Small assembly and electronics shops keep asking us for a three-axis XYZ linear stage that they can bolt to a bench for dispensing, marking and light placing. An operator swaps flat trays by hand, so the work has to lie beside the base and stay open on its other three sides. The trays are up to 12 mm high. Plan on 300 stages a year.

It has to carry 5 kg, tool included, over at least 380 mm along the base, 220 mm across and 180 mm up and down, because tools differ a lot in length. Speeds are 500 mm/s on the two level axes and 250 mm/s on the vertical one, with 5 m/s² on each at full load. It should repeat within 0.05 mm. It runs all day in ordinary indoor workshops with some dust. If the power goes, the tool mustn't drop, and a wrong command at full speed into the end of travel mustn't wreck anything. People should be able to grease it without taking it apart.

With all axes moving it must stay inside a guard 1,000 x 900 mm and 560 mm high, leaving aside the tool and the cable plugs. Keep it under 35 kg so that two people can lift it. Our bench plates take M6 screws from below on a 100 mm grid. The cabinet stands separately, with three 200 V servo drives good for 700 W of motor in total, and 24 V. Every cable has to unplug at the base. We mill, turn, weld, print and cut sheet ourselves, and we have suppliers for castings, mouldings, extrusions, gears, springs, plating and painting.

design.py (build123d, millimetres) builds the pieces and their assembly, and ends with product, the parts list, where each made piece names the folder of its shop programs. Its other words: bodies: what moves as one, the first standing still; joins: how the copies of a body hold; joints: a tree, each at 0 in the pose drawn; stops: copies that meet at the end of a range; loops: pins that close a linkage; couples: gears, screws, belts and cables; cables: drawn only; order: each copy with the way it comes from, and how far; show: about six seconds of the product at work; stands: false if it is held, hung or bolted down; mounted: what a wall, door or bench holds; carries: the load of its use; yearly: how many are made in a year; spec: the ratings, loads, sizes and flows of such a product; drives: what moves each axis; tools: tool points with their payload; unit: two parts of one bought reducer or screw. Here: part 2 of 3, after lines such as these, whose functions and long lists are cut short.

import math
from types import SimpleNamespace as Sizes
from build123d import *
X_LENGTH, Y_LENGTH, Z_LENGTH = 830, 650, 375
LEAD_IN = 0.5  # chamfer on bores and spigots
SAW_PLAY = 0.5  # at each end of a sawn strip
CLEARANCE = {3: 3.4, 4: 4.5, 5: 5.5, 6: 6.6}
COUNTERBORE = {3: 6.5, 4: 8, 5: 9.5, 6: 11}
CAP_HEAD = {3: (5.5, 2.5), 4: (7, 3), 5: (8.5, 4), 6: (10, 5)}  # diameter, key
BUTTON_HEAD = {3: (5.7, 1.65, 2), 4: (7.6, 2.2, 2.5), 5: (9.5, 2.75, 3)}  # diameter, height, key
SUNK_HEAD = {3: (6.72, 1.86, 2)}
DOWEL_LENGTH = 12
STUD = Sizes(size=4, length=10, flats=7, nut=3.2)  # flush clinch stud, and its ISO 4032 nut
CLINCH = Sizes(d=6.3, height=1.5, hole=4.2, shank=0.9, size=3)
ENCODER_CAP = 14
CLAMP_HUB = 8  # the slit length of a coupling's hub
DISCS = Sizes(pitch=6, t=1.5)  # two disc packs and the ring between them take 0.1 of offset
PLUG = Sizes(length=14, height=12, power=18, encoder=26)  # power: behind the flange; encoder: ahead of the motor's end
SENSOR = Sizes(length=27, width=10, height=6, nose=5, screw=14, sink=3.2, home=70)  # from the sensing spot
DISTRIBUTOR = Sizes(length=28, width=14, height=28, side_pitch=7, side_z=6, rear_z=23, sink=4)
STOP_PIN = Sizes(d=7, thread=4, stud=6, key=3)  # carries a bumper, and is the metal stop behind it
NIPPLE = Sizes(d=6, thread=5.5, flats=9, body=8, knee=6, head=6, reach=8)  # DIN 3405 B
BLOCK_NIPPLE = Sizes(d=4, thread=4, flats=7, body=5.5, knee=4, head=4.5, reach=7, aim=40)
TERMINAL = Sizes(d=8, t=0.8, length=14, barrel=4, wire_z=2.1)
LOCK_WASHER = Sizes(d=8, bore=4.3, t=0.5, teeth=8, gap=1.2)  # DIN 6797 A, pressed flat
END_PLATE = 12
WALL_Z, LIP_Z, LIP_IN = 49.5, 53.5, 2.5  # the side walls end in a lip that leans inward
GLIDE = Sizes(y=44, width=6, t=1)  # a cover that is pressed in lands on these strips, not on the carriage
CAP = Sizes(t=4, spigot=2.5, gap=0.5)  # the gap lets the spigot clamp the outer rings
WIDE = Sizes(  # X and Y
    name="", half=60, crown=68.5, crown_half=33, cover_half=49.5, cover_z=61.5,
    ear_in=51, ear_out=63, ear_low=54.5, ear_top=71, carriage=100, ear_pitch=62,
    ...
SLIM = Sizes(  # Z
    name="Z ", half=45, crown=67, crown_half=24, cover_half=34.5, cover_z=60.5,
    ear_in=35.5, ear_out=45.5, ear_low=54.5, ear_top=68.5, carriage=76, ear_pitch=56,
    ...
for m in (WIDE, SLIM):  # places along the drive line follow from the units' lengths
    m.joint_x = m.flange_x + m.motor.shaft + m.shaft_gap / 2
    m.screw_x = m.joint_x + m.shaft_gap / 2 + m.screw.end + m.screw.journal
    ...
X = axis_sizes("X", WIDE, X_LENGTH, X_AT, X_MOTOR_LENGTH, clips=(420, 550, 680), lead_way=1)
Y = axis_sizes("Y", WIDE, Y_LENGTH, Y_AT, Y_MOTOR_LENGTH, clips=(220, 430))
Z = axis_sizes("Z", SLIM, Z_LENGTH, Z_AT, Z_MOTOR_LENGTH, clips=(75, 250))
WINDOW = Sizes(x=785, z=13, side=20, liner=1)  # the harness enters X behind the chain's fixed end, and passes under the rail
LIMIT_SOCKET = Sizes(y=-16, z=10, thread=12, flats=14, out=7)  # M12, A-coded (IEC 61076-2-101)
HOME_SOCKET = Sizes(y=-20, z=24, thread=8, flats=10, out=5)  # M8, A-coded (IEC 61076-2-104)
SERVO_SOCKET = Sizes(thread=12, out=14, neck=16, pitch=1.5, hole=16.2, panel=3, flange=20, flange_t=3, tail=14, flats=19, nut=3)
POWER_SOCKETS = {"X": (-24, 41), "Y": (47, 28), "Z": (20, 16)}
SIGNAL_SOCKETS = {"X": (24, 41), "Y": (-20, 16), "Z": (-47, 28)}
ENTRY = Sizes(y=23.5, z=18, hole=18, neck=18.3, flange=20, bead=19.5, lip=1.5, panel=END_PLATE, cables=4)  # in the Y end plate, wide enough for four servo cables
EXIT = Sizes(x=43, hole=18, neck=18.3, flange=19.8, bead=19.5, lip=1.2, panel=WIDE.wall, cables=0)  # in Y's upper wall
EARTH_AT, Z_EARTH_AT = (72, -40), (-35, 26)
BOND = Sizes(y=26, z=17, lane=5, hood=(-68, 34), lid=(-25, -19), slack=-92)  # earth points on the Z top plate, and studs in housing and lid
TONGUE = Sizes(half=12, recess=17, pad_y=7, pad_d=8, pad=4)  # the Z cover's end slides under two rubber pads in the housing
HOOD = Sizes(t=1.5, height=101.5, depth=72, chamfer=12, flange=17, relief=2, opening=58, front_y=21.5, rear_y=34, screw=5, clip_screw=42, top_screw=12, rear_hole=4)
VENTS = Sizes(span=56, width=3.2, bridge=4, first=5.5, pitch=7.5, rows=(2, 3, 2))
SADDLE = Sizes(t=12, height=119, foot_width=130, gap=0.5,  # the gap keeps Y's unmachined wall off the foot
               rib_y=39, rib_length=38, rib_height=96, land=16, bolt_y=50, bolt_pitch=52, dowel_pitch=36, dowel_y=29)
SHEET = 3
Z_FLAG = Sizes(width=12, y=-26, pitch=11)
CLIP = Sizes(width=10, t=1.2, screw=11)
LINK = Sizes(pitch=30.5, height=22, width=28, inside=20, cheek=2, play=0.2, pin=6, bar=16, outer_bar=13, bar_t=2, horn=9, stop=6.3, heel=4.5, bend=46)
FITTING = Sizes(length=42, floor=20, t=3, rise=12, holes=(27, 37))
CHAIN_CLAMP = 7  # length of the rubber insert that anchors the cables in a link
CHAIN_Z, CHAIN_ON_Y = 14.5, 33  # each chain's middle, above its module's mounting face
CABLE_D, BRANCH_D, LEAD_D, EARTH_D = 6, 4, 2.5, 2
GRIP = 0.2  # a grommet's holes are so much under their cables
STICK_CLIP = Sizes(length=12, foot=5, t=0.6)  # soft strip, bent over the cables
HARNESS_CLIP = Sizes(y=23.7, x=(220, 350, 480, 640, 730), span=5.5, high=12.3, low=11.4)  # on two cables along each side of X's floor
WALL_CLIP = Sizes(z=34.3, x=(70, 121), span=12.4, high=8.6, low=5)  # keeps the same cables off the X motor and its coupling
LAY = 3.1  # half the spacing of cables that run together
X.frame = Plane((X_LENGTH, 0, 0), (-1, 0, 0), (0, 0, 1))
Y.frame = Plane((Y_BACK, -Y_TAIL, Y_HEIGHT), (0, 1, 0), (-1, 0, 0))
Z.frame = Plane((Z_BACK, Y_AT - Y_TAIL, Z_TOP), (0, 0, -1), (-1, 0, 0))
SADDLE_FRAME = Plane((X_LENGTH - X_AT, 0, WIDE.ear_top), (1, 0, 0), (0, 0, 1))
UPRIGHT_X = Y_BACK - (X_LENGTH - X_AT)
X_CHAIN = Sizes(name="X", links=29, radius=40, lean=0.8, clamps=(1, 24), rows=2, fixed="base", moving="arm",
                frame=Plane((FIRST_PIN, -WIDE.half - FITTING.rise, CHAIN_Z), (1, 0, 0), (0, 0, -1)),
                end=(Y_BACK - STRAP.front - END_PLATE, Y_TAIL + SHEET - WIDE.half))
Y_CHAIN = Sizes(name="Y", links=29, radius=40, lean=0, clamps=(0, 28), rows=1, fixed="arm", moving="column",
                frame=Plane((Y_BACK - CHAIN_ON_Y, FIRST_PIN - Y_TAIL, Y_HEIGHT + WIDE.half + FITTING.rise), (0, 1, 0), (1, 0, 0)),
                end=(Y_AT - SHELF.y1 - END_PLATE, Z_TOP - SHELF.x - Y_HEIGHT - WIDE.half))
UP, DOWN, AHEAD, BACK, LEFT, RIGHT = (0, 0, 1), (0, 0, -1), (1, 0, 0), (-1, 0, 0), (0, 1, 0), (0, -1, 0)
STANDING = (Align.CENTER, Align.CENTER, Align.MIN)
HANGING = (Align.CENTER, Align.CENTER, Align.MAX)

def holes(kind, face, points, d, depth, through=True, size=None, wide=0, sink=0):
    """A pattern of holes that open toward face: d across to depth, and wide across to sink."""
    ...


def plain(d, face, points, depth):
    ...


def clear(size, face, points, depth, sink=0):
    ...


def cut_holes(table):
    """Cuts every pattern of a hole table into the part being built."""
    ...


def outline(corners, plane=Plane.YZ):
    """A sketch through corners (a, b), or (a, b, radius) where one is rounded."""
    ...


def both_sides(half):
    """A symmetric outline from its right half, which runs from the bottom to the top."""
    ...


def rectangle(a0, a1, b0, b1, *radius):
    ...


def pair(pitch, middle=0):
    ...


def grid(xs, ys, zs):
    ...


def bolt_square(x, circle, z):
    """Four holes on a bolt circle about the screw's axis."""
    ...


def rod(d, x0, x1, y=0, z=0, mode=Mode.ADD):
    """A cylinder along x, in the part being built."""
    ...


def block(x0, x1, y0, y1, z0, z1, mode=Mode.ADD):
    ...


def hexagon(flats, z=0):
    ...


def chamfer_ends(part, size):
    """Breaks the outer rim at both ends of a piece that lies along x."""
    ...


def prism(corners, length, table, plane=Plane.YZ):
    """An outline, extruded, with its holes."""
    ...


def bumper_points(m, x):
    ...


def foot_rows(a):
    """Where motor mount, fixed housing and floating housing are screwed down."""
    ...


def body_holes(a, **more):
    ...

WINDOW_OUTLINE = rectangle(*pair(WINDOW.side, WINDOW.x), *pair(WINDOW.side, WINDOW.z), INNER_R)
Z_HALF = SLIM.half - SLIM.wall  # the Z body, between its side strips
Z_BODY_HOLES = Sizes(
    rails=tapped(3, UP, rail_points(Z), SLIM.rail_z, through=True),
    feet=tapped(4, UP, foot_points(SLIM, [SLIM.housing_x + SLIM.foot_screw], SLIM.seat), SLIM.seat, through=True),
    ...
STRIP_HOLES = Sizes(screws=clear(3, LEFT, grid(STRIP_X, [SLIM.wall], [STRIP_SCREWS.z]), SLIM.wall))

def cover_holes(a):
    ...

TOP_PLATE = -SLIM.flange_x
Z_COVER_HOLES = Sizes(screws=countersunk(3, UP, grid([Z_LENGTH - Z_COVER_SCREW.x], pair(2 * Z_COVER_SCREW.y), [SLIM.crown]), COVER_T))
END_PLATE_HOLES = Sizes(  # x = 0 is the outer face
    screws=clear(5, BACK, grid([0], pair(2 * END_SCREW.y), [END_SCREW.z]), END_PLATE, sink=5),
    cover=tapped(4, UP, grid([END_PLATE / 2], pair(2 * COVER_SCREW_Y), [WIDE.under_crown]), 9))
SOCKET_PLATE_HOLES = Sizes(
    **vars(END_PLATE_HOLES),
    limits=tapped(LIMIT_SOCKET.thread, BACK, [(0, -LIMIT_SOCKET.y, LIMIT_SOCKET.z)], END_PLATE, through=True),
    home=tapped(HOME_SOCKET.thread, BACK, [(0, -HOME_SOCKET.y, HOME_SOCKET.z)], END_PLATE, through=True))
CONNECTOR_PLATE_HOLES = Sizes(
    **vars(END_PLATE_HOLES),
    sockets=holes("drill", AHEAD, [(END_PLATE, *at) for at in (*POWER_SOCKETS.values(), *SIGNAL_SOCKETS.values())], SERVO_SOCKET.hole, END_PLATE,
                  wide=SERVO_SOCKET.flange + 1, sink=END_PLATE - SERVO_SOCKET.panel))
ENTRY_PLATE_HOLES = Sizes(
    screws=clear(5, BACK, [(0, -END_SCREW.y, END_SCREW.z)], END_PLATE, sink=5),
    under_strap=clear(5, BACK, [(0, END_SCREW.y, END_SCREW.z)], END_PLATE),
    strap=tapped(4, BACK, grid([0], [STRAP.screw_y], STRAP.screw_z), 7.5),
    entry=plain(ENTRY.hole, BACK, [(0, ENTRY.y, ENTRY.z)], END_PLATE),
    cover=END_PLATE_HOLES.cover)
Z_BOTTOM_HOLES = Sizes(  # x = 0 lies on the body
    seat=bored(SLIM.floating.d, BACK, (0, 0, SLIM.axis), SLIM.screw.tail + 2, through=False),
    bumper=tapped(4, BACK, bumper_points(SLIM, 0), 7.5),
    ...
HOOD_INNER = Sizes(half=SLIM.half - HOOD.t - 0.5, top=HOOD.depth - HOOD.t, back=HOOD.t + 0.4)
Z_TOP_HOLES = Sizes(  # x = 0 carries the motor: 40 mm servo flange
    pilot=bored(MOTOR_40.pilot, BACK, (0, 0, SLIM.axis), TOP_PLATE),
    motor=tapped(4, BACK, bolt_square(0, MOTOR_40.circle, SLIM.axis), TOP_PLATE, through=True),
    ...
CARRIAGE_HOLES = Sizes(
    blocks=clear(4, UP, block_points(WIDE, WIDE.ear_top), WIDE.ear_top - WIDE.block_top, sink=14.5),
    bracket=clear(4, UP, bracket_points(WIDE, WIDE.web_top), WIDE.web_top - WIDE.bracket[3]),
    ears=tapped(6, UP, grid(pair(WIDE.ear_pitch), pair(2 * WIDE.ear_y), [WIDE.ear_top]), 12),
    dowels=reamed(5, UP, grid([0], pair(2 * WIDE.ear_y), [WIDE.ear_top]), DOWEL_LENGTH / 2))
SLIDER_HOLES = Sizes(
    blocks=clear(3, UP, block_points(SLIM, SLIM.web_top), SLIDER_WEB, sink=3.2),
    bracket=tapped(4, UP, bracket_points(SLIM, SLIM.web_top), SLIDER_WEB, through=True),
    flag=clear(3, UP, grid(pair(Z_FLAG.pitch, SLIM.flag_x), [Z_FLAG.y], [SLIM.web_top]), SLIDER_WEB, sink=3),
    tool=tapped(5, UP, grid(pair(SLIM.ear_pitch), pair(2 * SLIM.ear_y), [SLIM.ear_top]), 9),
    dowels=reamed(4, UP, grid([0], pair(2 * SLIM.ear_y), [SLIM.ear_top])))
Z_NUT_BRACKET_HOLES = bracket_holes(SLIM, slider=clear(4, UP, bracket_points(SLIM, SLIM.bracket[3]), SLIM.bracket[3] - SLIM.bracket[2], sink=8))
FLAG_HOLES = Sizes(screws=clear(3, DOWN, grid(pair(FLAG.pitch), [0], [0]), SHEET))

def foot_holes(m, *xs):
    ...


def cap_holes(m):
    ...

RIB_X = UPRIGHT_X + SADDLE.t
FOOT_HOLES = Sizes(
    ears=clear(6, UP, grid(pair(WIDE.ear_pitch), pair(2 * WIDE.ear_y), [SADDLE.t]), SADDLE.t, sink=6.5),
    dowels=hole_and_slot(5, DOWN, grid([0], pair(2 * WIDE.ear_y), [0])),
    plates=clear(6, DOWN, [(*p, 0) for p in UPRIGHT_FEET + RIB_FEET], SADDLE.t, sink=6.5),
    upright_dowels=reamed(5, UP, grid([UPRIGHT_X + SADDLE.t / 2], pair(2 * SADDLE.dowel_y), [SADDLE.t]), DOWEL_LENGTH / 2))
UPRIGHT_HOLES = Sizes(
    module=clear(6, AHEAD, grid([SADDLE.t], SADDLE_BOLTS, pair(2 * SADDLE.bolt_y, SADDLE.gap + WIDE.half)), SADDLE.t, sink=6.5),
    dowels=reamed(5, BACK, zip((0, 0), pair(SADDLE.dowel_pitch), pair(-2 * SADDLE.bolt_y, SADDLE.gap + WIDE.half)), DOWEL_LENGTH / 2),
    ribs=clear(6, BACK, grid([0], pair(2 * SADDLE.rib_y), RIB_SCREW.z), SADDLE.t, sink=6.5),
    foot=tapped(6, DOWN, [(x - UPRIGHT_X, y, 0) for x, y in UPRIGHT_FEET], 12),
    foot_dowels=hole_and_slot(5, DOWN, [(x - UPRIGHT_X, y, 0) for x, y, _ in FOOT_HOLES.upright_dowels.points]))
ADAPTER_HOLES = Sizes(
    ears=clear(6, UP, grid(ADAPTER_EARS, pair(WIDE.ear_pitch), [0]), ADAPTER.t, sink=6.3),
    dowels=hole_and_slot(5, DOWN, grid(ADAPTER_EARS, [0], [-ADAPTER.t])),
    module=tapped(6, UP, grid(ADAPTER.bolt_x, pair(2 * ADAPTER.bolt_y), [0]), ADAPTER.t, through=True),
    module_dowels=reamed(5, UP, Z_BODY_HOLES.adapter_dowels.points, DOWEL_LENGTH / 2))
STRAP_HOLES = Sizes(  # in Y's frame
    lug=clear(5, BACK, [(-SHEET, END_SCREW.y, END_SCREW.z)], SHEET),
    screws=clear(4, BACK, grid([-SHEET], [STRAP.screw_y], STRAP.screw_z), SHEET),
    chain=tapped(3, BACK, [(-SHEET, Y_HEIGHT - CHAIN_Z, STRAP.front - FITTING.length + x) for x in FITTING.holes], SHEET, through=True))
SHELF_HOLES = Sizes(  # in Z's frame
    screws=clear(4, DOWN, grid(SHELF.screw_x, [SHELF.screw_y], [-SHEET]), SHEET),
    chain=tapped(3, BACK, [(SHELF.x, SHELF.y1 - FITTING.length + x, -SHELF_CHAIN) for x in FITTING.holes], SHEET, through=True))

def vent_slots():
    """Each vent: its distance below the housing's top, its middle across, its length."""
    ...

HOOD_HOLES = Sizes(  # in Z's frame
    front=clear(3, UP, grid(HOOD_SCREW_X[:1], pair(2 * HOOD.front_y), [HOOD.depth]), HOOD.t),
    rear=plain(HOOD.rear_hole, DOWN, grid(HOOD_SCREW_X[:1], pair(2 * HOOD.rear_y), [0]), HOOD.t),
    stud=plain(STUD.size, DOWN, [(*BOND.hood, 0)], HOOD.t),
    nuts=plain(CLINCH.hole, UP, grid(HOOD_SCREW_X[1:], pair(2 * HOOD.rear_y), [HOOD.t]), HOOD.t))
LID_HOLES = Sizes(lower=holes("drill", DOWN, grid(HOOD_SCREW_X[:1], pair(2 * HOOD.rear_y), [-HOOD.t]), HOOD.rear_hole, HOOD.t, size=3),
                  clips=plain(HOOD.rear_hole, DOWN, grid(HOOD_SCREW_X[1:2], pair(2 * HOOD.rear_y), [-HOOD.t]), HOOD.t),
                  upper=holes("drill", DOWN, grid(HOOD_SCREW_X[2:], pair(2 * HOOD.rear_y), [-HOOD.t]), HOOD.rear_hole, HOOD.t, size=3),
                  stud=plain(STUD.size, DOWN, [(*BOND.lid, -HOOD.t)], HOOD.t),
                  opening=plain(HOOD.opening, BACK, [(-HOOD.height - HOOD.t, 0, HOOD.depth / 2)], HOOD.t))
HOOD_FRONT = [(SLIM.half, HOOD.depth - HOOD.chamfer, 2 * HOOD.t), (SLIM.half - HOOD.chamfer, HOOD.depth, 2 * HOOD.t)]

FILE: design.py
def make_motor_housing():
    t, half, inset = HOOD.t, SLIM.half, HOOD.t * math.tan(math.radians(22.5))
    room = [(half - t, t, t), (half - t, HOOD.depth - HOOD.chamfer - inset, t), (half - HOOD.chamfer - inset, HOOD.depth - t, t)]
    with BuildPart() as housing:
        extrude(outline(both_sides([(half, 0, 2 * t), *HOOD_FRONT])), -HOOD.height)
        extrude(outline(both_sides(room)), -HOOD.height, mode=Mode.SUBTRACT)
        block(-HOOD.height, 0, *pair(2 * (half - HOOD.flange)), 0, t, Mode.SUBTRACT)  # open between the rear flanges
        block(-HOOD.height, HOOD.relief - HOOD.height, -half, half, 0, 3 * t, Mode.SUBTRACT)  # room for the lid's bend
        with BuildSketch(Plane.XY.offset(HOOD.depth)):
            for below, y, length in vent_slots():
                with Locations((below - HOOD.height, y)):
                    SlotOverall(length, VENTS.width, rotation=90)
        extrude(amount=-t, mode=Mode.SUBTRACT)
        cut_holes(HOOD_HOLES)
    return housing.part


def make_housing_lid():
    """The lid is folded down behind, where it closes the housing."""
    t, top = HOOD.t, -HOOD.height
    section = [(0, 0), (top, 0, t), (top, HOOD.depth), (top - t, HOOD.depth), (top - t, -t, 2 * t), (0, -t)]
    with BuildPart() as lid:
        extrude(outline(section, Plane.XZ), SLIM.half, both=True)
        extrude(outline(both_sides([(SLIM.half, -t), *HOOD_FRONT])), top - t, mode=Mode.INTERSECT)
        cut_holes(LID_HOLES)
    return lid.part


# ---------------------------------------------------------------- bought units: guides and drive line
def rail_section(r, play=0):
    w, n, h = r.width / 2 + play, r.waist / 2 + play, r.height
    return both_sides([(w, 0), (w, 0.45 * h), (n, 0.58 * h), (n, 0.68 * h), (w, 0.8 * h), (w, 0.95 * h + play), (w - 0.05 * h, h + play)])


def rail_holes(a):
    r = a.m.rail
    return holes("drill", UP, grid(a.rail_holes, [0], [r.height]), CLEARANCE[r.screw], r.height, size=r.screw, wide=r.head, sink=r.sink)


def make_rail(a):
    return prism(rail_section(a.m.rail), a.rail_length, Sizes(screws=rail_holes(a)), Plane.YZ.offset(-a.rail_length / 2))


def guide_block_holes(r):
    return holes("tap", UP, grid(pair(r.holes[0]), pair(r.holes[1]), [r.top]), r.screw, r.thread)


def grease_ports(r):
    """The tapped hole in each end cap; the one without a nipple comes plugged."""
    return [holes("tap", (way, 0, 0), [(way * r.block_length / 2, 0, r.grease_z)], BLOCK_NIPPLE.d, BLOCK_NIPPLE.thread + 2) for way in (-1, 1) if r.grease_z]


def make_guide_block(r):
    with BuildPart() as guide:
        block(*pair(r.steel), *pair(r.block_width), r.gap, r.top)
        chamfer(guide.edges().filter_by(Axis.X).group_by(Axis.Z)[-1], LEAD_IN)
        block(*pair(r.block_length), *pair(r.block_width - 1), r.gap, r.top - 1)  # end caps and wipers
        extrude(outline(rail_section(r, 0.03)), r.block_length, both=True, mode=Mode.SUBTRACT)
        cut_holes(Sizes(top=guide_block_holes(r), **dict(zip(("rear", "front"), grease_ports(r)))))
    return guide.part


def make_ball_screw(a):
    """x = 0 is the shoulder for the fixed bearings."""
    m, s = a.m, a.m.screw
    groove = a.thread + m.floating.width
    with BuildPart() as screw:
        rod(s.d, 0, a.thread)  # the ball track at its major diameter
        chamfer_ends(screw, 0.8)
        rod(m.fixed.bore, -s.journal, 0)
        rod(s.end_d, -s.journal - s.end, -s.journal)
        rod(m.floating.bore, a.thread, groove)
        rod(m.circlip.groove, groove, groove + m.circlip.slot)
        rod(m.floating.bore, groove + m.circlip.slot, a.thread + s.tail)
        chamfer_ends(screw, LEAD_IN)
    return screw.part


def nut_holes(s):
    return clear(s.bolt, AHEAD, bolt_square(s.flange, s.circle, 0), s.flange)


def make_ball_nut(s):
    """x = 0 is the flange's seat."""
    with BuildPart() as nut:
        rod(s.nut_d, s.flange - s.nut_length, 0)
        rod(s.flange_d, 0, s.flange)
        chamfer_ends(nut, LEAD_IN)
        Box(2 * s.nut_length, 2 * s.flange_d, s.flats, mode=Mode.INTERSECT)
        rod(s.d + 0.1, -s.nut_length, s.flange, mode=Mode.SUBTRACT)
        cut_holes(Sizes(bolts=nut_holes(s), grease=plain(NIPPLE.d, AHEAD, [(s.flange, s.circle / 2 - 1, 0)], NIPPLE.thread + 2)))
    return nut.part


def make_grease_nipple(s):
    """The head leans toward +x."""
    with BuildPart() as nipple:
        Cylinder(s.d / 2, s.thread, align=HANGING)
        extrude(hexagon(s.flats), s.body)
        with Locations(Pos(Z=s.knee) * Rot(Y=45) * Pos(Z=s.reach)):
            Cylinder(s.head / 2, s.reach, align=HANGING)
            Cone(0.7, s.head / 2 - 0.5, 1.5, align=HANGING, mode=Mode.SUBTRACT)
    return nipple.part


def make_inner_ring(b):
    with BuildPart() as ring:
        rod(b.ring, 0, b.width)
        rod(b.ring + 3, b.width / 4, 3 * b.width / 4)  # the ball set
        rod(b.bore, 0, b.width, mode=Mode.SUBTRACT)
    return ring.part


def make_outer_ring(b):
    with BuildPart() as ring:
        rod(b.d, 0, b.width)
        chamfer_ends(ring, 0.3)
        rod(b.ring + 0.06, 0, b.width, mode=Mode.SUBTRACT)
        rod(b.ring + 3.06, b.width / 4 - 0.02, 3 * b.width / 4 + 0.02, mode=Mode.SUBTRACT)
    return ring.part


def make_circlip(c):
    r = c.groove / 2
    with BuildPart() as clip:
        with BuildSketch(Plane.YZ):
            with Locations((0, 0.2 * c.width)):
                Circle(r + 0.8 * c.width)
            with Locations(*[(y, -r - c.lug / 5) for y in pair(1.5 * c.lug)]):
                Circle(c.lug / 2)
                Circle(c.lug / 5, mode=Mode.SUBTRACT)
            Circle(r, mode=Mode.SUBTRACT)
            Rectangle(0.6 * c.lug, 3 * r, align=(Align.CENTER, Align.MAX), mode=Mode.SUBTRACT)
        extrude(amount=c.t)
    return clip.part


def make_lock_nut(m):
    d, length = m.lock_nut
    with BuildPart() as nut:
        rod(d, 0, length)
        chamfer_ends(nut, LEAD_IN)
        block(0, length, *pair(d - 3), *pair(d - 3), Mode.INTERSECT)  # spanner flats
        rod(m.fixed.bore, 0, length, mode=Mode.SUBTRACT)
    return nut.part


def coupling_screws(m):
    """The clamp screw of each hub crosses its slit."""
    d, length = m.coupling
    return holes("drill", UP, grid(pair(length - CLAMP_HUB), [(d + m.motor.shaft_d) / 4 - 0.5], [d / 2]), 3, d, size=3, wide=6, sink=d / 2 - 3)


def make_coupling(m):
    d, length = m.coupling
    with BuildPart() as coupling:
        rod(d, *pair(length))
        chamfer_ends(coupling, LEAD_IN)
        for x in pair(DISCS.pitch):
            rod(d, *pair(DISCS.t, x), mode=Mode.SUBTRACT)
            rod(d - 2, *pair(DISCS.t, x))
        rod(m.motor.shaft_d, -length / 2, 0, mode=Mode.SUBTRACT)
        rod(m.screw.end_d, 0, length / 2, mode=Mode.SUBTRACT)
        for x in pair(length - CLAMP_HUB):
            block(*pair(CLAMP_HUB, x), 0, d, *pair(1), Mode.SUBTRACT)
        cut_holes(Sizes(screws=coupling_screws(m)))
    return coupling.part


def motor_holes(s):
    return clear(s.bolt, BACK, bolt_square(-s.flange, s.circle, 0), s.flange)


def make_motor(a):
    """x = 0 is the flange's face; the power plug is on the right, the encoder plug on the left."""
    s, rear = a.m.motor, ENCODER_CAP - a.motor_length
    with BuildPart() as motor:
        extrude(outline(rectangle(*pair(s.side), *pair(s.side), 3)), -s.flange)
        with BuildSketch(Plane.YZ.offset(-s.flange)):
            Rectangle(s.side, s.side)
            with GridLocations(s.side, s.side, 2, 2):  # room for the screws and their key
                scallop = s.side - s.circle / math.sqrt(2) + COUNTERBORE[s.bolt]
                RectangleRounded(scallop, scallop, 4, mode=Mode.SUBTRACT)
        extrude(amount=rear + s.flange)
        rod(s.side - 2, -a.motor_length, rear)
        rod(s.pilot - 0.02, 0, s.spigot)
        chamfer_ends(motor, LEAD_IN)
        block(*pair(PLUG.length, -PLUG.power), -s.side / 2 - s.plug_out, 0, *pair(PLUG.height, s.plug[1] - 3))
        block(*pair(PLUG.length, PLUG.encoder - a.motor_length), 0, s.side / 2 + s.plug_out, *pair(PLUG.height, s.plug[1] - 3))
        rod(s.side / 2 + 0.6, rear + 6, -10, mode=Mode.SUBTRACT)
        rod(s.shaft_d + 0.06, rear, s.spigot, mode=Mode.SUBTRACT)
        cut_holes(Sizes(flange=motor_holes(s)))
    return motor.part


def make_rotor(a):
    s, rear = a.m.motor, ENCODER_CAP - a.motor_length
    with BuildPart() as rotor:
        rod(s.shaft_d, rear + 1, s.shaft)
        chamfer_ends(rotor, LEAD_IN)
        rod(s.side / 2, rear + 6.1, -10.1)
    return rotor.part


def make_bumper(m):
    with BuildPart() as bumper:
        Cylinder(m.bumper_d / 2, m.bumper, align=STANDING)
        fillet(bumper.edges().group_by(Axis.Z)[-1], LEAD_IN)
        Hole((STOP_PIN.d - GRIP) / 2)
    return bumper.part


def make_stop_pin(m):
    with BuildPart() as pin:
        Cylinder(STOP_PIN.d / 2, m.stop, align=STANDING)
        chamfer(pin.edges().group_by(Axis.Z)[-1], 0.3)
        Cylinder(STOP_PIN.thread / 2, STOP_PIN.stud, align=HANGING)
        extrude(hexagon(STOP_PIN.key, m.stop), -STOP_PIN.key, mode=Mode.SUBTRACT)
    return pin.part


def make_glide_strip():
    with BuildPart() as strip:
        Box(WIDE.carriage - 2 * SAW_PLAY, GLIDE.width, GLIDE.t, align=STANDING)
    return strip.part


def make_cover_pad():
    with BuildPart() as pad:
        Cylinder(TONGUE.pad_d / 2, TONGUE.pad, align=HANGING)
        fillet(pad.edges().group_by(Axis.Z)[0], TONGUE.pad / 2)
    return pad.part


# ---------------------------------------------------------------- bought units: electrics and chains
SENSOR_SCREW = clear(3, UP, [(-SENSOR.screw, 0, SENSOR.height)], SENSOR.height, sink=SENSOR.sink)
DISTRIBUTOR_SCREW = clear(3, UP, [(0, 0, DISTRIBUTOR.height)], DISTRIBUTOR.height, sink=DISTRIBUTOR.sink)
SIDE_PLUGS = [k * DISTRIBUTOR.side_pitch for k in (1.5, 0.5, -0.5)]
PLUG_OUT = 3
FLOOR_IN = FITTING.rise - FITTING.t
FIXED_END_SCREWS = clear(3, LEFT, [(-x, -FLOOR_IN, 0) for x in FITTING.holes], FITTING.t)
MOVING_END_SCREWS = clear(3, RIGHT, [(x, FLOOR_IN, 0) for x in FITTING.holes], FITTING.t)
CLIP_SCREW = clear(3, UP, [(0, 0, 2 * CLIP.t)], 2 * CLIP.t)
TERMINAL_SCREW = clear(4, UP, [(0, 0, TERMINAL.t + LOCK_WASHER.t)], TERMINAL.t + LOCK_WASHER.t)


def make_sensor():
    with BuildPart() as sensor:
        block(SENSOR.nose - SENSOR.length, SENSOR.nose, *pair(SENSOR.width), 0, SENSOR.height)
        fillet(sensor.edges().filter_by(Axis.Z), 1)
        cut_holes(Sizes(screw=SENSOR_SCREW))
    return sensor.part


def make_distributor():
    s = DISTRIBUTOR
    with BuildPart() as box:
        Box(s.length, s.width, s.height, align=STANDING)
        chamfer(box.edges().group_by(Axis.Z)[-1], 1)
        for x in SIDE_PLUGS:  # keyed plugs, in their sockets
            block(*pair(5.5, x), -s.width / 2 - PLUG_OUT, 0, *pair(7, s.side_z))
        block(-s.length / 2 - PLUG_OUT, 0, *pair(5.5), *pair(7, s.rear_z))
        cut_holes(Sizes(screw=DISTRIBUTOR_SCREW))
    return box.part


def socket_mouth(s, contacts):
    """Sinks the room for the plug round the pins and the key, in the part being built."""
    with BuildSketch(Plane.XY.offset(s.out)) as mouth:
        Circle(s.thread / 2 - 1)
        with PolarLocations(s.thread / 4 - 0.2, contacts, 180 / contacts):
            Circle(s.thread / 24, mode=Mode.SUBTRACT)
        with Locations((s.thread / 2 - 1, 0)):
            Circle(0.6, mode=Mode.SUBTRACT)
    extrude(mouth.sketch, -min(s.out - 1, 9), mode=Mode.SUBTRACT)


def make_socket(s, contacts):
    with BuildPart() as socket:
        Cylinder(s.thread / 2, END_PLATE - 0.5, align=HANGING)
        extrude(hexagon(s.flats), 2)
        Cylinder(s.thread / 2, s.out, align=STANDING)
        socket_mouth(s, contacts)
    return socket.part


def make_servo_socket(contacts):
    """Fitted from inside, on its cable; z = 0 is the flange's seat."""
    s = SERVO_SOCKET
    with BuildPart() as socket:
        Cylinder(s.tail / 2, END_PLATE - s.panel, align=HANGING)
        Cylinder(s.flange / 2, s.flange_t, align=HANGING)
        Cylinder(s.neck / 2, s.panel + s.nut + 1, align=STANDING)
        Cylinder(s.thread / 2, s.out, align=STANDING)
        socket_mouth(s, contacts)
    return socket.part


def make_chain_clamp(chain):
    with BuildPart() as clamp:
        with BuildSketch(Plane.YZ):
            Rectangle(LINK.height - 2 * LINK.bar_t + GRIP, LINK.inside + GRIP)
            with GridLocations(2 * LAY, 2 * LAY, chain.rows, 2):
                Circle((CABLE_D - GRIP) / 2, mode=Mode.SUBTRACT)
        extrude(amount=CHAIN_CLAMP / 2, both=True)
    return clamp.part


def make_grommet(s):
    """One hole for each cable that it grips, or an open ring."""
    with BuildPart() as grommet:
        Cylinder(s.flange / 2, s.lip, align=STANDING)
        fillet(grommet.edges().group_by(Axis.Z)[-1], s.lip / 2)
        Cylinder(s.neck / 2, s.panel, align=HANGING)
        with Locations((0, 0, -s.panel)):
            Cylinder(s.bead / 2, s.lip, align=HANGING)
        if s.cables:
            with PolarLocations(LAY / math.sin(math.pi / s.cables), s.cables):
                Hole((CABLE_D - GRIP) / 2)
        else:
            Hole(s.hole / 2 - s.lip)
    return grommet.part


def make_window_liner():
    """It runs round the window in the wall, and on along the way under the rail."""
    with BuildPart() as liner:
        window = outline(WINDOW_OUTLINE, Plane.XZ.offset(-WIDE.half))
        extrude(window, WIDE.half - WIDE.trough)
        offset(amount=-WINDOW.liner, openings=liner.faces().filter_by(Axis.Y))
        block(*pair(WINDOW.side, WINDOW.x), 0, WIDE.half - WIDE.wall, WIDE.seat - SAW_PLAY, WALL_Z, Mode.SUBTRACT)
    return liner.part


def make_stick_clip(s):
    t, foot, far = STICK_CLIP.t, STICK_CLIP.foot, -s.span
    section = [(foot, 0), (foot, t), (t, t), (t, s.high + t, 2 * t), (far - t, s.high + t, 2 * t), (far - t, s.low),
               (far, s.low), (far, s.high, t), (0, s.high, t), (0, 0)]
    with BuildPart() as clip:
        extrude(outline(section), STICK_CLIP.length / 2, both=True)
    return clip.part


def make_cable_clip():
    with BuildPart() as clip:
        block(*pair(CLIP.width), -CLIP.width / 2, CLIP.screw, 0, 2 * CLIP.t)
        rod(CABLE_D + 2 * CLIP.t - GRIP, *pair(CLIP.width), CLIP.screw, CLIP.t + CABLE_D / 2)
        rod(CABLE_D - GRIP, *pair(CLIP.width), CLIP.screw, CLIP.t + CABLE_D / 2, Mode.SUBTRACT)
        cut_holes(Sizes(screw=CLIP_SCREW))
    return clip.part


def make_earth_terminal():
    s = TERMINAL
    with BuildPart() as terminal:
        Cylinder(s.d / 2, s.t, align=STANDING)
        block(0, s.length / 2 + 1, *pair(3), 0, s.t)
        rod(s.barrel, s.length / 2, s.length, z=s.wire_z)
        cut_holes(Sizes(screw=TERMINAL_SCREW))
    return terminal.part


def make_lock_washer():
    s = LOCK_WASHER
    with BuildPart() as washer:
        with BuildSketch():
            Circle(s.d / 2)
            Circle(s.bore / 2, mode=Mode.SUBTRACT)
            with PolarLocations(s.d / 2, s.teeth):
                Rectangle(1.5 * s.gap, s.gap, mode=Mode.SUBTRACT)
        extrude(amount=s.t)
    return washer.part


def chain_cheek(side, eye=None, pin=None):
    """One side of a link or end fitting, mirrored: its outer leaf has an eye, its inner leaf a pin."""
    r, inner, outer = LINK.height / 2, LINK.inside / 2, LINK.width / 2
    step = outer - LINK.cheek
    extrude(outline(side, Plane.XY.offset(inner)), outer - inner)
    if eye is not None:
        with Locations((eye, 0, inner)):
            Cylinder(r, outer - inner, align=STANDING)
            Cylinder(r + 0.3, step - inner, align=STANDING, mode=Mode.SUBTRACT)
            Box(2 * LINK.stop, 3 * r, step - inner, align=STANDING, mode=Mode.SUBTRACT)
            Hole((LINK.pin + LINK.play) / 2)
    if pin is not None:
        stops = [(pin - LINK.heel - 0.4, -r - 1), (pin + r, -r - 1), (pin + r, r + 1), (pin - LINK.horn, r + 1), (pin - LINK.horn, 0), (pin - LINK.heel - 0.4, 0)]
        with Locations((pin, 0, inner)):
            Cylinder(r, outer - inner, align=STANDING)
        extrude(outline(stops, Plane.XY.offset(step - LINK.play)), 2 * LINK.cheek, mode=Mode.SUBTRACT)
        with Locations((pin, 0, step - LINK.play)):
            Cylinder(r + 0.3, 2 * LINK.cheek, align=STANDING, mode=Mode.SUBTRACT)
            Cylinder(LINK.pin / 2, LINK.cheek - 0.4, align=STANDING)
    mirror(about=Plane.XY)


def make_chain_link():
    """It bends toward +y until the inner leaves meet; its heel stops it from bending back."""
    r = LINK.height / 2
    with BuildPart() as link:
        chain_cheek([(-LINK.heel, -r), (LINK.pitch, -r), (LINK.pitch, r), (0, r), (-LINK.heel, 0)], eye=0, pin=LINK.pitch)
        for y, bar in zip(pair(LINK.height - LINK.bar_t), (LINK.outer_bar, LINK.bar)):
            block(*pair(bar, LINK.pitch / 2), *pair(LINK.bar_t, y), *pair(LINK.inside))
    return link.part


FITTING_SIDE = [(0, LINK.height / 2), (FITTING.length, LINK.height / 2), (FITTING.length, 0, 2), (20, -5), (16, -LINK.height / 2, 3), (0, -LINK.height / 2)]


def make_chain_fixed_end():
    with BuildPart() as fitting:
        chain_cheek([(-x, -y, *r) for x, y, *r in FITTING_SIDE], pin=0)
        block(-FITTING.length, FITTING.floor - FITTING.length, -FITTING.rise, -FLOOR_IN, *pair(LINK.width))
        cut_holes(Sizes(screws=FIXED_END_SCREWS))
    return fitting.part


def make_chain_moving_end():
    """It has a link's heel, so that the last joint can't bend back either."""
    with BuildPart() as fitting:
        chain_cheek(FITTING_SIDE[:-1] + [(-LINK.heel, -LINK.height / 2), (-LINK.heel, 0)], eye=0)
        block(FITTING.length - FITTING.floor, FITTING.length, FLOOR_IN, FITTING.rise, *pair(LINK.width))
        cut_holes(Sizes(screws=MOVING_END_SCREWS))
    return fitting.part


# ---------------------------------------------------------------- standard parts
def shank_and_socket(screw, size, length, top, key):
    Cylinder(size / 2, length, align=HANGING)
    chamfer(screw.edges().group_by(Axis.Z)[0], size / 10)
    with Locations((0, 0, top)):
        add(Solid.extrude(Face(Wire.make_polygon([Vector(key / math.sqrt(3), 0).rotate(Axis.Z, 60 * k) for k in range(6)])), (0, 0, -0.6 * top)), mode=Mode.SUBTRACT)


def make_cap_screw(size, length):
    d, key = CAP_HEAD[size]
    with BuildPart() as screw:
        Cylinder(d / 2, size, align=STANDING)
        chamfer(screw.edges().group_by(Axis.Z)[-1], size / 10)
        shank_and_socket(screw, size, length, size, key)
    return screw.part


def make_button_screw(size, length):
    d, height, key = BUTTON_HEAD[size]
    with BuildPart() as screw:
        with BuildSketch(Plane.XZ):
            with BuildLine():
                rim = Polyline((0.62 * key, height), (0, height), (0, 0), (d / 2, 0), (d / 2, 0.15 * height))
                RadiusArc(rim @ 0, rim @ 1, 0.6 * d)
            make_face()
        revolve(axis=Axis.Z)
        shank_and_socket(screw, size, length, height, key)
    return screw.part


def make_countersunk_screw(size, length):
    d, height, key = SUNK_HEAD[size]
    with BuildPart() as screw:
        Cylinder(size / 2, length, align=HANGING)
        chamfer(screw.edges().group_by(Axis.Z)[0], size / 10)
        Cone(size / 2, d / 2, height, align=HANGING)
        extrude(hexagon(key), -0.7 * height, mode=Mode.SUBTRACT)
    return screw.part


def make_nut(size, flats, height):
    with BuildPart() as nut:
        extrude(hexagon(flats), height)
        Hole(size / 2)
    return nut.part


def make_earth_stud():
    with BuildPart() as stud:
        Cylinder(STUD.size / 2, STUD.length, align=STANDING)
        chamfer(stud.edges().group_by(Axis.Z)[-1], STUD.size / 10)
    return stud.part


def make_clinch_nut():
    with BuildPart() as nut:
        Cylinder(CLINCH.d / 2, CLINCH.height, align=STANDING)
        Cylinder(CLINCH.hole / 2, CLINCH.shank, align=HANGING)
        Hole(CLINCH.size / 2)
    return nut.part


def make_dowel(size):
    with BuildPart() as dowel:
        Cylinder(size / 2, DOWEL_LENGTH, align=STANDING)
        chamfer(dowel.edges().filter_by(GeomType.CIRCLE), size / 10)
    return dowel.part


# ---------------------------------------------------------------- where every copy sits, in the order of assembly
PLACES, BODIES, JOINS, STANDARD = {}, {"base": []}, [], {}


def turned(frame, way):
    """A direction of that frame, in the product's."""
    return frame.x_dir * way[0] + frame.y_dir * way[1] + frame.z_dir * way[2]


def listed(vector):
    return [round(v, 4) for v in vector]


class Station:
    """Places copies in one frame and keeps the steps that bring them in."""

    def __init__(self, frame, body):
        self.frame, self.body, self.steps = frame, body, []

    def place(self, piece, spots, body=None):
        piece, names = piece[0].upper() + piece[1:], []
        for spot in spots if isinstance(spots, list) else [spots]:
            PLACES.setdefault(piece, []).append(self.frame.location * spot)
            names.append(f"{piece}-{len(PLACES[piece])}")
        BODIES.setdefault(body or self.body, []).extend(names)
        return names

    def bring(self, names, way=None, travel=80):
        self.steps.append({"put": names, **({"from": listed(turned(self.frame, way)), "travel": travel} if way else {})})
        return names

    def slide_in(self, names, *moves):
        """Brings copies in by several straight moves, given from their place outward."""
        self.steps.append({"put": names, "path": [listed(turned(self.frame, move)) for move in moves]})

    def put(self, piece, spots=Location(), way=None, travel=80, body=None):
        return self.bring(self.place(piece, spots, body), way, travel)

    def take(self, name, other, way, travel=90):
        """Brings in what another station has built."""
        self.steps.append({"group": name, "steps": other.steps})
        self.bring(["@" + name], way, travel)

    def screws(self, pattern, length, on=Location(), button=False, body=None):
        """A screw in each hole of a pattern, on each copy of its piece."""
        size = f"M{pattern.size}x{length}"
        kind, standard = ("Countersunk", "ISO10642") if pattern.kind == "countersink" else ("Button", "ISO7380") if button else ("Cap", "ISO4762")
        piece = f"{kind} screw {size}"
        STANDARD[piece] = {"bought": f"{standard} {size}"}
        spots = [copy * Plane(p, z_dir=pattern.face).offset(-pattern.sink).location for copy in (on if isinstance(on, list) else [on]) for p in pattern.points]
        return self.put(piece, spots, tuple(spots[0].z_axis.direction), length + 50, body)

    def dowels(self, pattern, host, on=Location(), body=None):
        size = f"{pattern.size}x{DOWEL_LENGTH}"
        STANDARD["Dowel " + size] = {"bought": "ISO2338 " + size}
        spots = [on * Plane(p, z_dir=pattern.face).offset(-DOWEL_LENGTH / 2).location for p in pattern.points]
        # m6 in H7 is a tap fit, not a true press: two blind seats keep the pin captive
        JOINS.extend([pin, host, "press"] for pin in self.put("Dowel " + size, spots, pattern.face, 60, body))

    def bumpers(self, m, x, way):
        spots = [facing(p, way) for p in bumper_points(m, x)]
        pins, bumpers = (self.put(m.name + piece, spots, way, 30) for piece in ("stop pin", "bumper"))
        JOINS.extend([bumper, pin, "press"] for bumper, pin in zip(bumpers, pins))
        return bumpers[0]

    def bearing(self, piece, spot, shaft, way):
        return self.bring(self.place(piece + " outer ring", spot) + self.place(piece + " inner ring", spot, shaft), way, 40)


def facing(point, way):
    return Plane(point, z_dir=way).location


def aimed(point, way, aim):
    """A nipple's place: screwed in against way, its head turned from upright toward +y."""
    return Plane(point, Vector(UP).rotate(Axis.X, -aim), way).location


def nut_place(a):
    return Pos(a.at + a.m.nut_x, 0, a.m.axis) * Rot(X=a.m.nut_turn)


def build_drive(a, fixed, moving):
    """The ball screw with its nut, bracket, bearings and coupling, built on the bench. The bracket stays loose on the nut."""
    m, size, shaft = a.m, a.m.name, f"{a.name} screw"
    on_axis = lambda x: Pos(x, 0, m.axis)
    support = Station(a.frame, fixed)
    support.put(size + "fixed housing", Pos(m.housing_x))
    for x in (m.pair_x + m.fixed.width, m.pair_x):
        support.bearing(size + "fixed bearing", on_axis(x), shaft, BACK)
    cap = on_axis(m.pair_x - CAP.spigot - CAP.t)
    support.put(size + "bearing cap", cap, BACK)
    support.screws(cap_holes(m).screws, 10, cap)
    a.bumpers = [support.bumpers(m, a.start, AHEAD)]

    drive = Station(a.frame, moving)
    nut = nut_place(a)
    a.screw, a.nut = drive.bring(drive.place(f"{a.name} ball screw", on_axis(m.screw_x), shaft) + drive.place(f"{a.name} ball nut", nut))
    drive.put(size + "nut bracket", Pos(a.at), BACK, a.length)
    drive.put("Grease nipple", aimed((nut * Pos(m.screw.flange, m.screw.circle / 2 - 1)).position, AHEAD, m.nipple_aim), AHEAD)
    drive.take(f"{a.name} support", support, BACK)
    drive.put(size + "bearing spacer", on_axis(m.pair_x - m.spacer), BACK, body=shaft)
    drive.put(size + "lock nut", on_axis(m.pair_x - m.spacer - m.lock_nut[1]), BACK, body=shaft)
    drive.body = fixed
    drive.bearing(size + "floating bearing", on_axis(a.end), shaft, AHEAD)
    drive.put(size + "circlip", on_axis(a.end + m.floating.width), AHEAD, body=shaft)
    a.coupling, = drive.put(size + "coupling", on_axis(m.joint_x), BACK, body=shaft)
    if m is WIDE:
        flag = Pos(a.at + m.flag_x, 0, m.bracket[2] - SHEET)
        drive.put("Sensor flag", flag, DOWN, body=moving)
        drive.screws(FLAG_HOLES.screws, 6, flag, button=True, body=moving)
        drive.put("Floating housing", Pos(a.end), AHEAD)
        a.bumpers.append(drive.bumpers(m, a.end, BACK))
    return drive


def build_bed(a, fixed, moving):
    """The body with its rails, blocks, sensors and distributor."""
    m, bed = a.m, Station(a.frame, fixed)
    body, = bed.put(f"{a.name} body")
    if a is X:
        JOINS.append([*bed.put("Window liner", way=LEFT), body, "glue"])
    rails = [Pos(a.rail_x, y, m.rail_z) for y in m.rail_y]
    bed.put(f"{a.name} rail", rails, UP)
    bed.screws(rail_holes(a), 16 if m is WIDE else 10, rails)
    for x in pair(2 * m.block_x, a.at):
        bed.put(m.name + "guide block", [Pos(x, y, m.rail_z) for y in m.rail_y], AHEAD, a.length, moving)
    for x, port in zip(pair(2 * m.block_x, a.at), grease_ports(m.rail)):
        spots = [aimed(Vector(x, y, m.rail_z) + port.points[0], port.face, math.copysign(BLOCK_NIPPLE.aim, y)) for y in m.rail_y]
        bed.put("Block nipple", spots, port.face, 30, moving)
    sensors = [Pos(x, *m.sensor_at) * Rot(Z=90 + 90 * a.lead_way) for x in a.sensors]
    bed.put("Sensor", sensors, UP)
    bed.screws(SENSOR_SCREW, 6 if m is WIDE else 8, sensors)
    clips = bed.put(m.name + "lead clip", [Pos(x, *m.lead_clip.at) * Rot(Z=m.lead_clip.turn) for x in a.clips], UP)
    if a is X:
        clips = clips + bed.put("Harness clip", [Pos(x, 0, m.floor) * Rot(Z=turn) * Pos(Y=-HARNESS_CLIP.y) for x in HARNESS_CLIP.x for turn in (0, 180)], UP)
        for side, way in ((1, RIGHT), (-1, LEFT)):
            clips += bed.put("Wall clip", [Plane((x, side * (m.half - m.wall), WALL_CLIP.z), (side, 0, 0), way).location for x in WALL_CLIP.x], way, 30)
    else:
        distributor = Pos(*m.distributor_at, m.seat)
        bed.put("Distributor", distributor, UP)
        bed.screws(DISTRIBUTOR_SCREW, 30, distributor)
    JOINS.extend([clip, body, "glue"] for clip in clips)
    bed.dowels((body_holes(a) if m is WIDE else Z_BODY_HOLES).dowels, body)
    return bed


def fit_motor(station, a):
    at = Pos(a.m.flange_x, 0, a.m.axis)
    a.motor = station.bring(station.place(f"{a.name} motor", at) + station.place(f"{a.name} motor rotor", at, f"{a.name} screw"), BACK)
    station.screws(motor_holes(a.m.motor), 16 if a.m is WIDE else 12, at)


def tighten_coupling(station, a):
    station.screws(coupling_screws(a.m), 10 if a.m is WIDE else 8, Pos(a.m.joint_x, 0, a.m.axis), body=f"{a.name} screw")
    JOINS.extend([a.coupling, shaft, "clamp"] for shaft in (a.screw, a.motor[1]))


def fit_earth(station, spot):
    station.put("Earth terminal", spot, tuple(spot.z_axis.direction))
    station.put("Lock washer", spot * Pos(Z=TERMINAL.t), tuple(spot.z_axis.direction))
    station.screws(TERMINAL_SCREW, 8, spot, button=True)


def build_connector_plate():
    plate = Station(X.frame, "base")
    plate.put("Connector plate")
    for piece, places in (("Power socket", POWER_SOCKETS), ("Signal socket", SIGNAL_SOCKETS)):
        spots = [facing((0, *at), BACK) for at in places.values()]
        plate.put(piece, [spot * Pos(Z=-SERVO_SOCKET.panel) for spot in spots], AHEAD)
        plate.put("Socket nut", spots, BACK)
    return plate


def build_wide_module(a, fixed, moving, motor_plate, free_plate):
    """All but the cover, which slides in once the cables are laid."""
    m, module = WIDE, build_bed(a, fixed, moving)
    fit_earth(module, Pos(*EARTH_AT, m.seat))
    module.take(f"{a.name} drive", build_drive(a, fixed, moving), UP)
    motor = Station(a.frame, fixed)
    motor.put("Motor mount", Pos(m.flange_x))
    fit_motor(motor, a)
    module.steps.append({"group": f"{a.name} motor", "steps": motor.steps})
    module.slide_in([f"@{a.name} motor"], (-18, 0, 0), (0, 0, 80))
    module.screws(foot_holes(m, *foot_rows(a)), 20)
    tighten_coupling(module, a)
    a.carriage, = module.put("Carriage", Pos(a.at), UP, body=moving)
    module.screws(CARRIAGE_HOLES.blocks, 16, Pos(a.at), button=True, body=moving)
    module.screws(CARRIAGE_HOLES.bracket, 12, Pos(a.at), body=moving)
    module.screws(nut_holes(m.screw), 20, nut_place(a), body=moving)  # through the floating housing, with the carriage run up to it
    strips = module.put("Glide strip", [Pos(a.at, y, m.web_top) for y in pair(2 * GLIDE.y)], UP, body=moving)
    JOINS.extend([strip, a.carriage, "glue"] for strip in strips)
    module.dowels(CARRIAGE_HOLES.dowels, a.carriage, Pos(a.at), moving)
    for (plate, table), spot, way in ((motor_plate, Location(), BACK), (free_plate, Pos(a.length) * Rot(Z=180), AHEAD)):
        if table is CONNECTOR_PLATE_HOLES:
            module.take("connector plate", build_connector_plate(), way)
        else:
            module.put(plate, spot, way)
        module.screws(table.screws, 16, spot)
    return module


def build_z_module():
    module = build_bed(Z, "column", "slider")
    slider, flag = Station(Z.frame, "slider"), Pos(Z.at + SLIM.flag_x, Z_FLAG.y, SLIM.block_top - SHEET)
    Z.carriage, = slider.put("Z slider", Pos(Z.at))
    slider.put("Z sensor flag", flag, DOWN)
    slider.screws(SLIDER_HOLES.flag, 6, Pos(Z.at))
    module.take("Z slider", slider, UP)
    module.screws(SLIDER_HOLES.blocks, 6, Pos(Z.at), body="slider")
    module.take("Z drive", build_drive(Z, "column", "slider"), UP)
    module.screws(foot_holes(SLIM, SLIM.foot_screw), 30, Pos(SLIM.housing_x))
    module.screws(Z_NUT_BRACKET_HOLES.slider, 30, Pos(Z.at), body="slider")
    module.screws(nut_holes(SLIM.screw), 20, nut_place(Z), body="slider")  # from the open foot, with the slider run up to the fixed bearings
    foot = Station(Z.frame, "column")
    foot.put("Z bottom plate", Pos(Z.end))
    Z.bumpers.append(foot.bumpers(SLIM, Z.end, BACK))
    module.dowels(Z_BODY_HOLES.bottom_dowels, "Z body-1")
    module.take("Z foot", foot, AHEAD)
    module.screws(Z_BOTTOM_HOLES.screws, 20, Pos(Z.end))
    module.dowels(Z_BODY_HOLES.top_dowels, "Z body-1")
    module.put("Z top plate", Pos(-TOP_PLATE), BACK)
    module.screws(Z_TOP_HOLES.screws, 20, Pos(-TOP_PLATE))
    JOINS.append([*module.put("Z grommet", Pos(-TOP_PLATE) * facing(*Z_TOP_HOLES.cables.points, BACK), BACK), "Z top plate-1", "press"])
    for spot, barrel in ((Z_EARTH_AT, UP), ((BOND.y, BOND.z), RIGHT), ((-BOND.y, BOND.z), LEFT)):
        fit_earth(module, Plane((-TOP_PLATE, *spot), barrel, BACK).location)
    fit_motor(module, Z)
    tighten_coupling(module, Z)
    for spot, way in ((Pos(0, Z_HALF), LEFT), (Pos(Z_LENGTH, -Z_HALF) * Rot(Z=180), RIGHT)):
        module.put("Z side strip", spot, way)
        module.screws(STRIP_HOLES.screws, 8, spot, button=True)
    module.put("Chain bracket", way=DOWN)
    module.screws(SHELF_HOLES.screws, 8, button=True)
    return module

def build_saddle():
    saddle, upright = Station(SADDLE_FRAME, "arm"), Pos(UPRIGHT_X, 0, SADDLE.t)
    saddle.put("Saddle foot")
    saddle.dowels(FOOT_HOLES.upright_dowels, "Saddle foot-1")
    saddle.put("Saddle upright", upright, UP)
    saddle.put("Saddle rib", [Pos(RIB_X, y, SADDLE.t) for y in pair(2 * SADDLE.rib_y, SADDLE.t / 2)], AHEAD)
    saddle.screws(FOOT_HOLES.plates, 16)
    saddle.screws(UPRIGHT_HOLES.ribs, 16, upright)
    saddle.dowels(UPRIGHT_HOLES.dowels, "Saddle upright-1", upright)
    return saddle


def chain_shape(chain, travel=0):
    """Pins and link headings (degrees) of a chain that runs straight, rolls round its bend, and runs straight to its moving end."""
    swung = lambda point, angle: tuple(Vector(point).rotate(Axis.Z, angle))[:2]
    radius, end = chain.radius, swung((chain.end[0] + travel, chain.end[1]), -chain.lean)
    run = (chain.links * LINK.pitch + end[0] - math.pi * radius) / 2

    def along(s):
        angle = min(max(s - run, 0) / radius, wrap)
        beyond = max(s - run - wrap * radius, 0)
        return (min(s, run) + radius * math.sin(angle) + beyond * math.cos(angle), radius * (1 - math.cos(angle)) + beyond * math.sin(angle))

    for _ in range(8):
        dx, dy = end[0] - run, end[1] - radius
        wrap = math.atan2(dy, dx) + math.asin(radius / math.hypot(dx, dy))
        s, pins = 0, [(0, 0)]
        for _ in range(chain.links):
            for _ in range(6):
                s += LINK.pitch - math.dist(along(s), pins[-1])
            pins.append(along(s))
        run += (end[0] - pins[-1][0]) / 2
    pins = [swung(pin, chain.lean) for pin in pins]
    return pins, [math.degrees(math.atan2(q[1] - p[1], q[0] - p[0])) % 360 for p, q in zip(pins, pins[1:])]


def chain_bends(chain, travel=0):
    headings = chain_shape(chain, travel)[1]
    return [b - a for a, b in zip([0] + headings, headings)]


def link_body(chain, k):
    # The first link has a pin like the others, but never leaves the fixed run
    return f"{chain.name} link {k + 1}" if k else chain.fixed


def build_chain(chain):
    station, (pins, headings) = Station(chain.frame, chain.fixed), chain_shape(chain)
    station.put("Chain fixed end", way=LEFT, travel=40)
    station.screws(FIXED_END_SCREWS, 8 if chain is X_CHAIN else 6, button=True)
    end = Pos(*chain.end) * Rot(Z=180)
    station.put("Chain moving end", end, LEFT, 40, chain.moving)
    station.screws(MOVING_END_SCREWS, 6, end, button=True, body=chain.moving)
    spots = [Pos(*pin) * Rot(Z=heading) for pin, heading in zip(pins, headings)]
    links = [station.place("Chain link", spot, link_body(chain, k))[0] for k, spot in enumerate(spots)]
    clamps = [station.place(f"{chain.name} chain clamp", spots[k] * Pos(LINK.pitch / 2), link_body(chain, k))[0] for k in chain.clamps]
    JOINS.extend([clamp, links[k], "press"] for clamp, k in zip(clamps, chain.clamps))
    # The chain is sold joined, and only its two ends are sprung onto the fittings; its crossbars open for cables and clamps
    return station.steps + [{"put": [name], "in_place": "opened"} for name in links + clamps]


def fit_stud(station, sheet, hole, turn):
    """An earth stud with its lead's terminal, on a spot that is masked from the paint."""
    spot = Pos(hole.points[0]) * Rot(Z=turn)
    JOINS.append([*station.put("Earth stud", spot, DOWN, 20), sheet, "press"])
    for piece, z in (("Earth terminal", 0), ("Lock washer", TERMINAL.t), ("Earth nut", TERMINAL.t + LOCK_WASHER.t)):
        station.put(piece, spot * Pos(Z=HOOD.t + z), UP, 20)


def close_motor_housing(robot):
    hood, lid = Station(Z.frame, "column"), Station(Z.frame, "column")
    housing, = hood.put("Motor housing")
    JOINS.extend([nut, housing, "press"] for nut in hood.put("Clinch nut", [Pos(p) for p in HOOD_HOLES.nuts.points], UP, 20))
    fit_stud(hood, housing, HOOD_HOLES.stud, -90)
    pads = hood.put("Cover pad", [Pos(-TOP_PLATE / 2, y, HOOD_INNER.top) for y in pair(2 * TONGUE.pad_y)], DOWN, 20)
    JOINS.extend([pad, housing, "glue"] for pad in pads)
    robot.take("motor housing", hood, BACK, 120)
    robot.screws(HOOD_HOLES.front, 8, button=True)
    sheet, = lid.put("Housing lid")
    fit_stud(lid, sheet, LID_HOLES.stud, 180)
    JOINS.append([*lid.put("Lid grommet", facing(*LID_HOLES.opening.points, BACK), BACK), sheet, "press"])
    robot.take("housing lid", lid, BACK, 120)
    robot.screws(LID_HOLES.lower, 8, button=True)
    robot.screws(LID_HOLES.upper, 6, button=True)
    clips = [Plane(p, way, DOWN).location for p, way in zip(LID_HOLES.clips.points, (BACK, AHEAD))]
    robot.put("Cable clip", clips, DOWN)
    robot.screws(CLIP_SCREW, 8, clips, button=True)


def build_robot():
    robot = build_wide_module(X, "base", "arm", ("Connector plate", CONNECTOR_PLATE_HOLES), ("Socket plate", SOCKET_PLATE_HOLES))
    for name, s in (("Limit socket", LIMIT_SOCKET), ("Home socket", HOME_SOCKET)):
        robot.put(name, Plane((X_LENGTH, s.y, s.z), LEFT, AHEAD).location, AHEAD)
    robot.frame, robot.body = SADDLE_FRAME, "arm"
    robot.take("saddle", build_saddle(), UP)
    robot.screws(FOOT_HOLES.ears, 16)

    cross = build_wide_module(Y, "arm", "column", ("Entry plate", ENTRY_PLATE_HOLES), ("End plate", END_PLATE_HOLES))
    y, z = harness(LAY, LAY)[1]
    cross.put("Entry grommet", Plane((0, ENTRY.y, ENTRY.z), (0, y - ENTRY.y, z - ENTRY.z), BACK).location, BACK)
    cross.put("Exit grommet", Plane((EXIT.x, -WIDE.half, CHAIN_ON_Y), UP, RIGHT).location, RIGHT)
    JOINS.extend([["Entry grommet-1", "Entry plate-1", "press"], ["Exit grommet-1", "Y body-1", "press"]])
    robot.take("Y module", cross, BACK, 300)
    robot.screws(UPRIGHT_HOLES.module, 16, Pos(UPRIGHT_X, 0, SADDLE.t))
    robot.frame = Y.frame
    robot.put("Chain strap", way=BACK)
    robot.screws(STRAP_HOLES.lug, 25, button=True)
    robot.screws(STRAP_HOLES.screws, 8, button=True)

    robot.frame, robot.body = Z.frame, "column"
    robot.put("Adapter", way=UP)
    robot.screws(ADAPTER_HOLES.ears, 14)
    robot.dowels(ADAPTER_HOLES.module_dowels, "Adapter-1")
    robot.take("Z module", build_z_module(), UP)
    robot.screws(Z_BODY_HOLES.adapter, 20)
    robot.steps += build_chain(X_CHAIN) + build_chain(Y_CHAIN)  # the cables are drawn in from X, and then get their motor plugs' shells
    close_motor_housing(robot)
    robot.slide_in(robot.place("Z cover", Location()), (TOP_PLATE + 1, 0, 0), (0, 0, 80))
    robot.screws(Z_COVER_HOLES.screws, 8)
    for a, body in ((X, "base"), (Y, "arm")):
        robot.frame, robot.body = a.frame, body
        robot.put(f"{a.name} cover", way=AHEAD, travel=a.length + 20)
        robot.screws(cover_holes(a).screws, 10, button=True)
    return robot.steps


# ---------------------------------------------------------------- cables
def run(frame, body, d, corners):
    """Points of a cable that runs straight between corners and rounds each at a little over three diameters."""
    spots = [frame.from_local_coords(tuple(c)) for c in corners]
    ways = [(q - p).normalized() for p, q in zip(spots, spots[1:])]
    points = [(spots[0], ways[0])]
    for corner, before, after in zip(spots[1:], ways, ways[1:]):
        reach = 3.2 * d * math.tan(math.radians(before.get_angle(after)) / 2)
        points += [(corner - before * reach, before), (corner + after * reach, after)]
    return [[body, listed(p), listed(way)] for p, way in points + [(spots[-1], ways[-1])]]


def link_frame(chain, k):
    pins, headings = chain_shape(chain)
    return Plane(chain.frame.location * Pos(*pins[k]) * Rot(Z=headings[k]))


def through_chain(chain, links, y, z):
    frames = {k: link_frame(chain, k) for k in links}
    return [[link_body(chain, k), listed(f.from_local_coords((LINK.pitch / 2, y, z))), listed(f.x_dir)] for k, f in frames.items()]


LOOP_LINK = X_CHAIN.links - 3  # the harness leaves the X chain between two crossbars, at this link's pin
LOOP_EXIT = [(-20, 0, 0), (-6, 0, 0), (14, -30, -3)]  # its way out, in that link's frame
LOOP = [(299, -193, 66), (283, -193, 104)]  # corners of its free loop
LOOP_RADIUS = 23


def harness(y, z):
    """One of the four cables from their first clamp, through the X chain and the free loop, to the entry of Y."""
    window = link_frame(X_CHAIN, LOOP_LINK)
    spots = [window.from_local_coords(p) for p in LOOP_EXIT] + [Vector(p) for p in LOOP]
    spots += [Y.frame.from_local_coords((x, ENTRY.y, ENTRY.z)) for x in (-14, 0)]
    ways = [(q - p).normalized() for p, q in zip(spots, spots[1:])]
    points = through_chain(X_CHAIN, range(X_CHAIN.clamps[0], LOOP_LINK - 1), y, z)
    aside = turned(window, (0, y, z))
    for k, (corner, before, after) in enumerate(zip(spots[1:], ways, ways[1:])):
        angle, body = before.get_angle(after), link_body(X_CHAIN, LOOP_LINK - 1) if k < 2 else "arm"
        reach = LOOP_RADIUS * math.tan(math.radians(angle) / 2)
        points.append([body, listed(corner - before * reach + aside), listed(before)])
        aside = aside.rotate(Axis((0, 0, 0), before.cross(after)), angle)
        points.append([body, listed(corner + after * reach + aside), listed(after)])
    return points, tuple(Y.frame.to_local_coords(spots[-1] + aside))[1:]


def side_plug(m, k):
    x, y = m.distributor_at
    return x + SIDE_PLUGS[k], y - DISTRIBUTOR.width / 2 - PLUG_OUT, m.seat + DISTRIBUTOR.side_z


def rear_plug(m):
    x, y = m.distributor_at
    return x - DISTRIBUTOR.length / 2 - PLUG_OUT, y, m.seat + DISTRIBUTOR.rear_z


def into_side_plug(m, k, lane):
    x, y, z = side_plug(m, k)
    return [(x, *lane), (x, y - 5, z), (x, y, z)]


def power_plug(m, end):
    return m.flange_x - PLUG.power + end * PLUG.length / 2, -m.motor.plug[0], m.axis + m.motor.plug[1]


def encoder_plug(a, end):
    return a.m.flange_x - a.motor_length + PLUG.encoder + end * PLUG.length / 2, a.m.motor.plug[0], a.m.axis + a.m.motor.plug[1]


def cable(d, points, finish="black rubber"):
    return {"d": d, "finish": finish, "through": points}


def into_socket(k, lane):
    """The end of a sensor lead of X: under the harness and the floating housing; the middle one is the home sensor's."""
    s, wall = HOME_SOCKET if k == 1 else LIMIT_SOCKET, X_LENGTH - END_PLATE + 0.5
    y = s.y + (k - 1) * 0.6 * LEAD_D
    return [(X.end + k - 1, *lane), *([(X.end + 7, -8, 13)] if k == 1 else []), (wall - 5, y, s.z), (wall, y, s.z)]


def module_leads(a, body):
    """Sensor and earth leads inside one module."""
    m, way, leads = a.m, a.lead_way, []
    lanes = [(y, m.floor + 1.4) for y in (5, 2, -1)[::-way]] if m is WIDE else [(1.7 - m.channel, m.floor + z) for z in (6.8, 4.1, 1.4)]
    for k, (spot, lane) in enumerate(zip(a.sensors, lanes)):
        x, y, z = spot + way * (SENSOR.length - SENSOR.nose), m.sensor_at[0], m.sensor_at[1] + 2
        swerve = [(x + way * 18, *lane)] if m is WIDE else [(x - 11, lane[0], z), (x - 28, *lane)]
        end = into_socket(k, lane) if a is X else into_side_plug(m, k, lane)
        leads.append(cable(LEAD_D, run(a.frame, body, LEAD_D, [(x, y, z), (x + way * 4.5, y, z), *swerve, *end]), "grey plastic"))
    if a is not X:  # the sensors' cores branch off the signal cable in the encoder plug's shell
        start, end = encoder_plug(a, 1), rear_plug(m)
        swerve = [] if m is WIDE else [(-50, *start[1:]), (-18, *end[1:])]
        leads.append(cable(BRANCH_D, run(a.frame, body, BRANCH_D, [start, *swerve, end])))
    x, y, z = power_plug(m, 0)
    barrel = TERMINAL.wire_z
    if m is WIDE:
        earth = [(x, y - 3, z - 9), (x, y - 3, m.seat + barrel), (EARTH_AT[0] + TERMINAL.length, EARTH_AT[1], m.seat + barrel)]
    else:
        earth = [(x, y - 3, z), (x, Z_EARTH_AT[0], z), (m.flange_x - barrel, Z_EARTH_AT[0], z), (m.flange_x - barrel, Z_EARTH_AT[0], Z_EARTH_AT[1] + TERMINAL.length)]
    return leads + [cable(EARTH_D, run(a.frame, body, EARTH_D, earth), "green plastic")]


def bond_leads():
    """From the Z top plate to the studs of housing and lid; the lid's has the slack to take it off."""
    s, x = TERMINAL, -TOP_PLATE - TERMINAL.wire_z
    (hood_x, hood_y), (lid_x, lid_y) = BOND.hood, BOND.lid
    ends = {1: [(hood_x, BOND.lane, HOOD.t + s.wire_z), (hood_x, hood_y - s.length, HOOD.t + s.wire_z)],
            -1: [(BOND.slack, -BOND.lane, BOND.z), (BOND.slack, lid_y, s.wire_z), (lid_x - s.length, lid_y, s.wire_z)]}
    return [cable(EARTH_D, run(Z.frame, "column", EARTH_D, [(x, side * (BOND.y - s.length), BOND.z), (x, side * BOND.lane, BOND.z), *end]), "green plastic")
            for side, end in ends.items()]


def x_cables():
    """From the connector plate straight to the X motor."""
    ends = ((POWER_SOCKETS["X"], power_plug(WIDE, -1)), (SIGNAL_SOCKETS["X"], encoder_plug(X, -1)))
    return [cable(CABLE_D, run(X.frame, "base", CABLE_D, [(END_PLATE, *at), (19, *at), (34, *plug[1:]), plug])) for at, plug in ends]


def base_run(socket, y, z):
    """From a socket past the X motor, along the side of the floor, and out through the window to the place (y, z) in the chain."""
    side, upper = math.copysign(1, socket[0]), LAY - z
    lane, ledge = side * (HARNESS_CLIP.y + LAY), side * (WIDE.shoulder + 5)
    low, high = WIDE.floor + LAY + upper, WIDE.shoulder_z + 6 + upper
    corners = [(END_PLATE, *socket), (21, *socket), (54, ledge, high), (137, ledge, high), (156 + upper / 2, lane, high), (174 + upper / 2, lane, low)]
    turn, chain = WINDOW.x + 2 + y, WIDE.half + FITTING.rise + y
    if side < 0:  # the far pair crosses the floor above the sensor leads
        over = low + LEAD_D + 0.3
        corners += [(742, lane, low), (764, lane, over), (turn, lane, over), (turn, 10, over), (turn, 26, low)]
    else:  # the near pair swings clear of the window's edge
        corners += [(742, lane, low), (760, lane - 5, low), (turn, lane - 5, low)]
    clamp = X.frame.to_local_coords(link_frame(X_CHAIN, X_CHAIN.clamps[0]).from_local_coords((7, y, z)))
    return run(X.frame, "base", CABLE_D, corners + [(turn, chain, low + 0.6), (760, chain, low + 0.6), clamp, clamp - (3, 0, 0)])
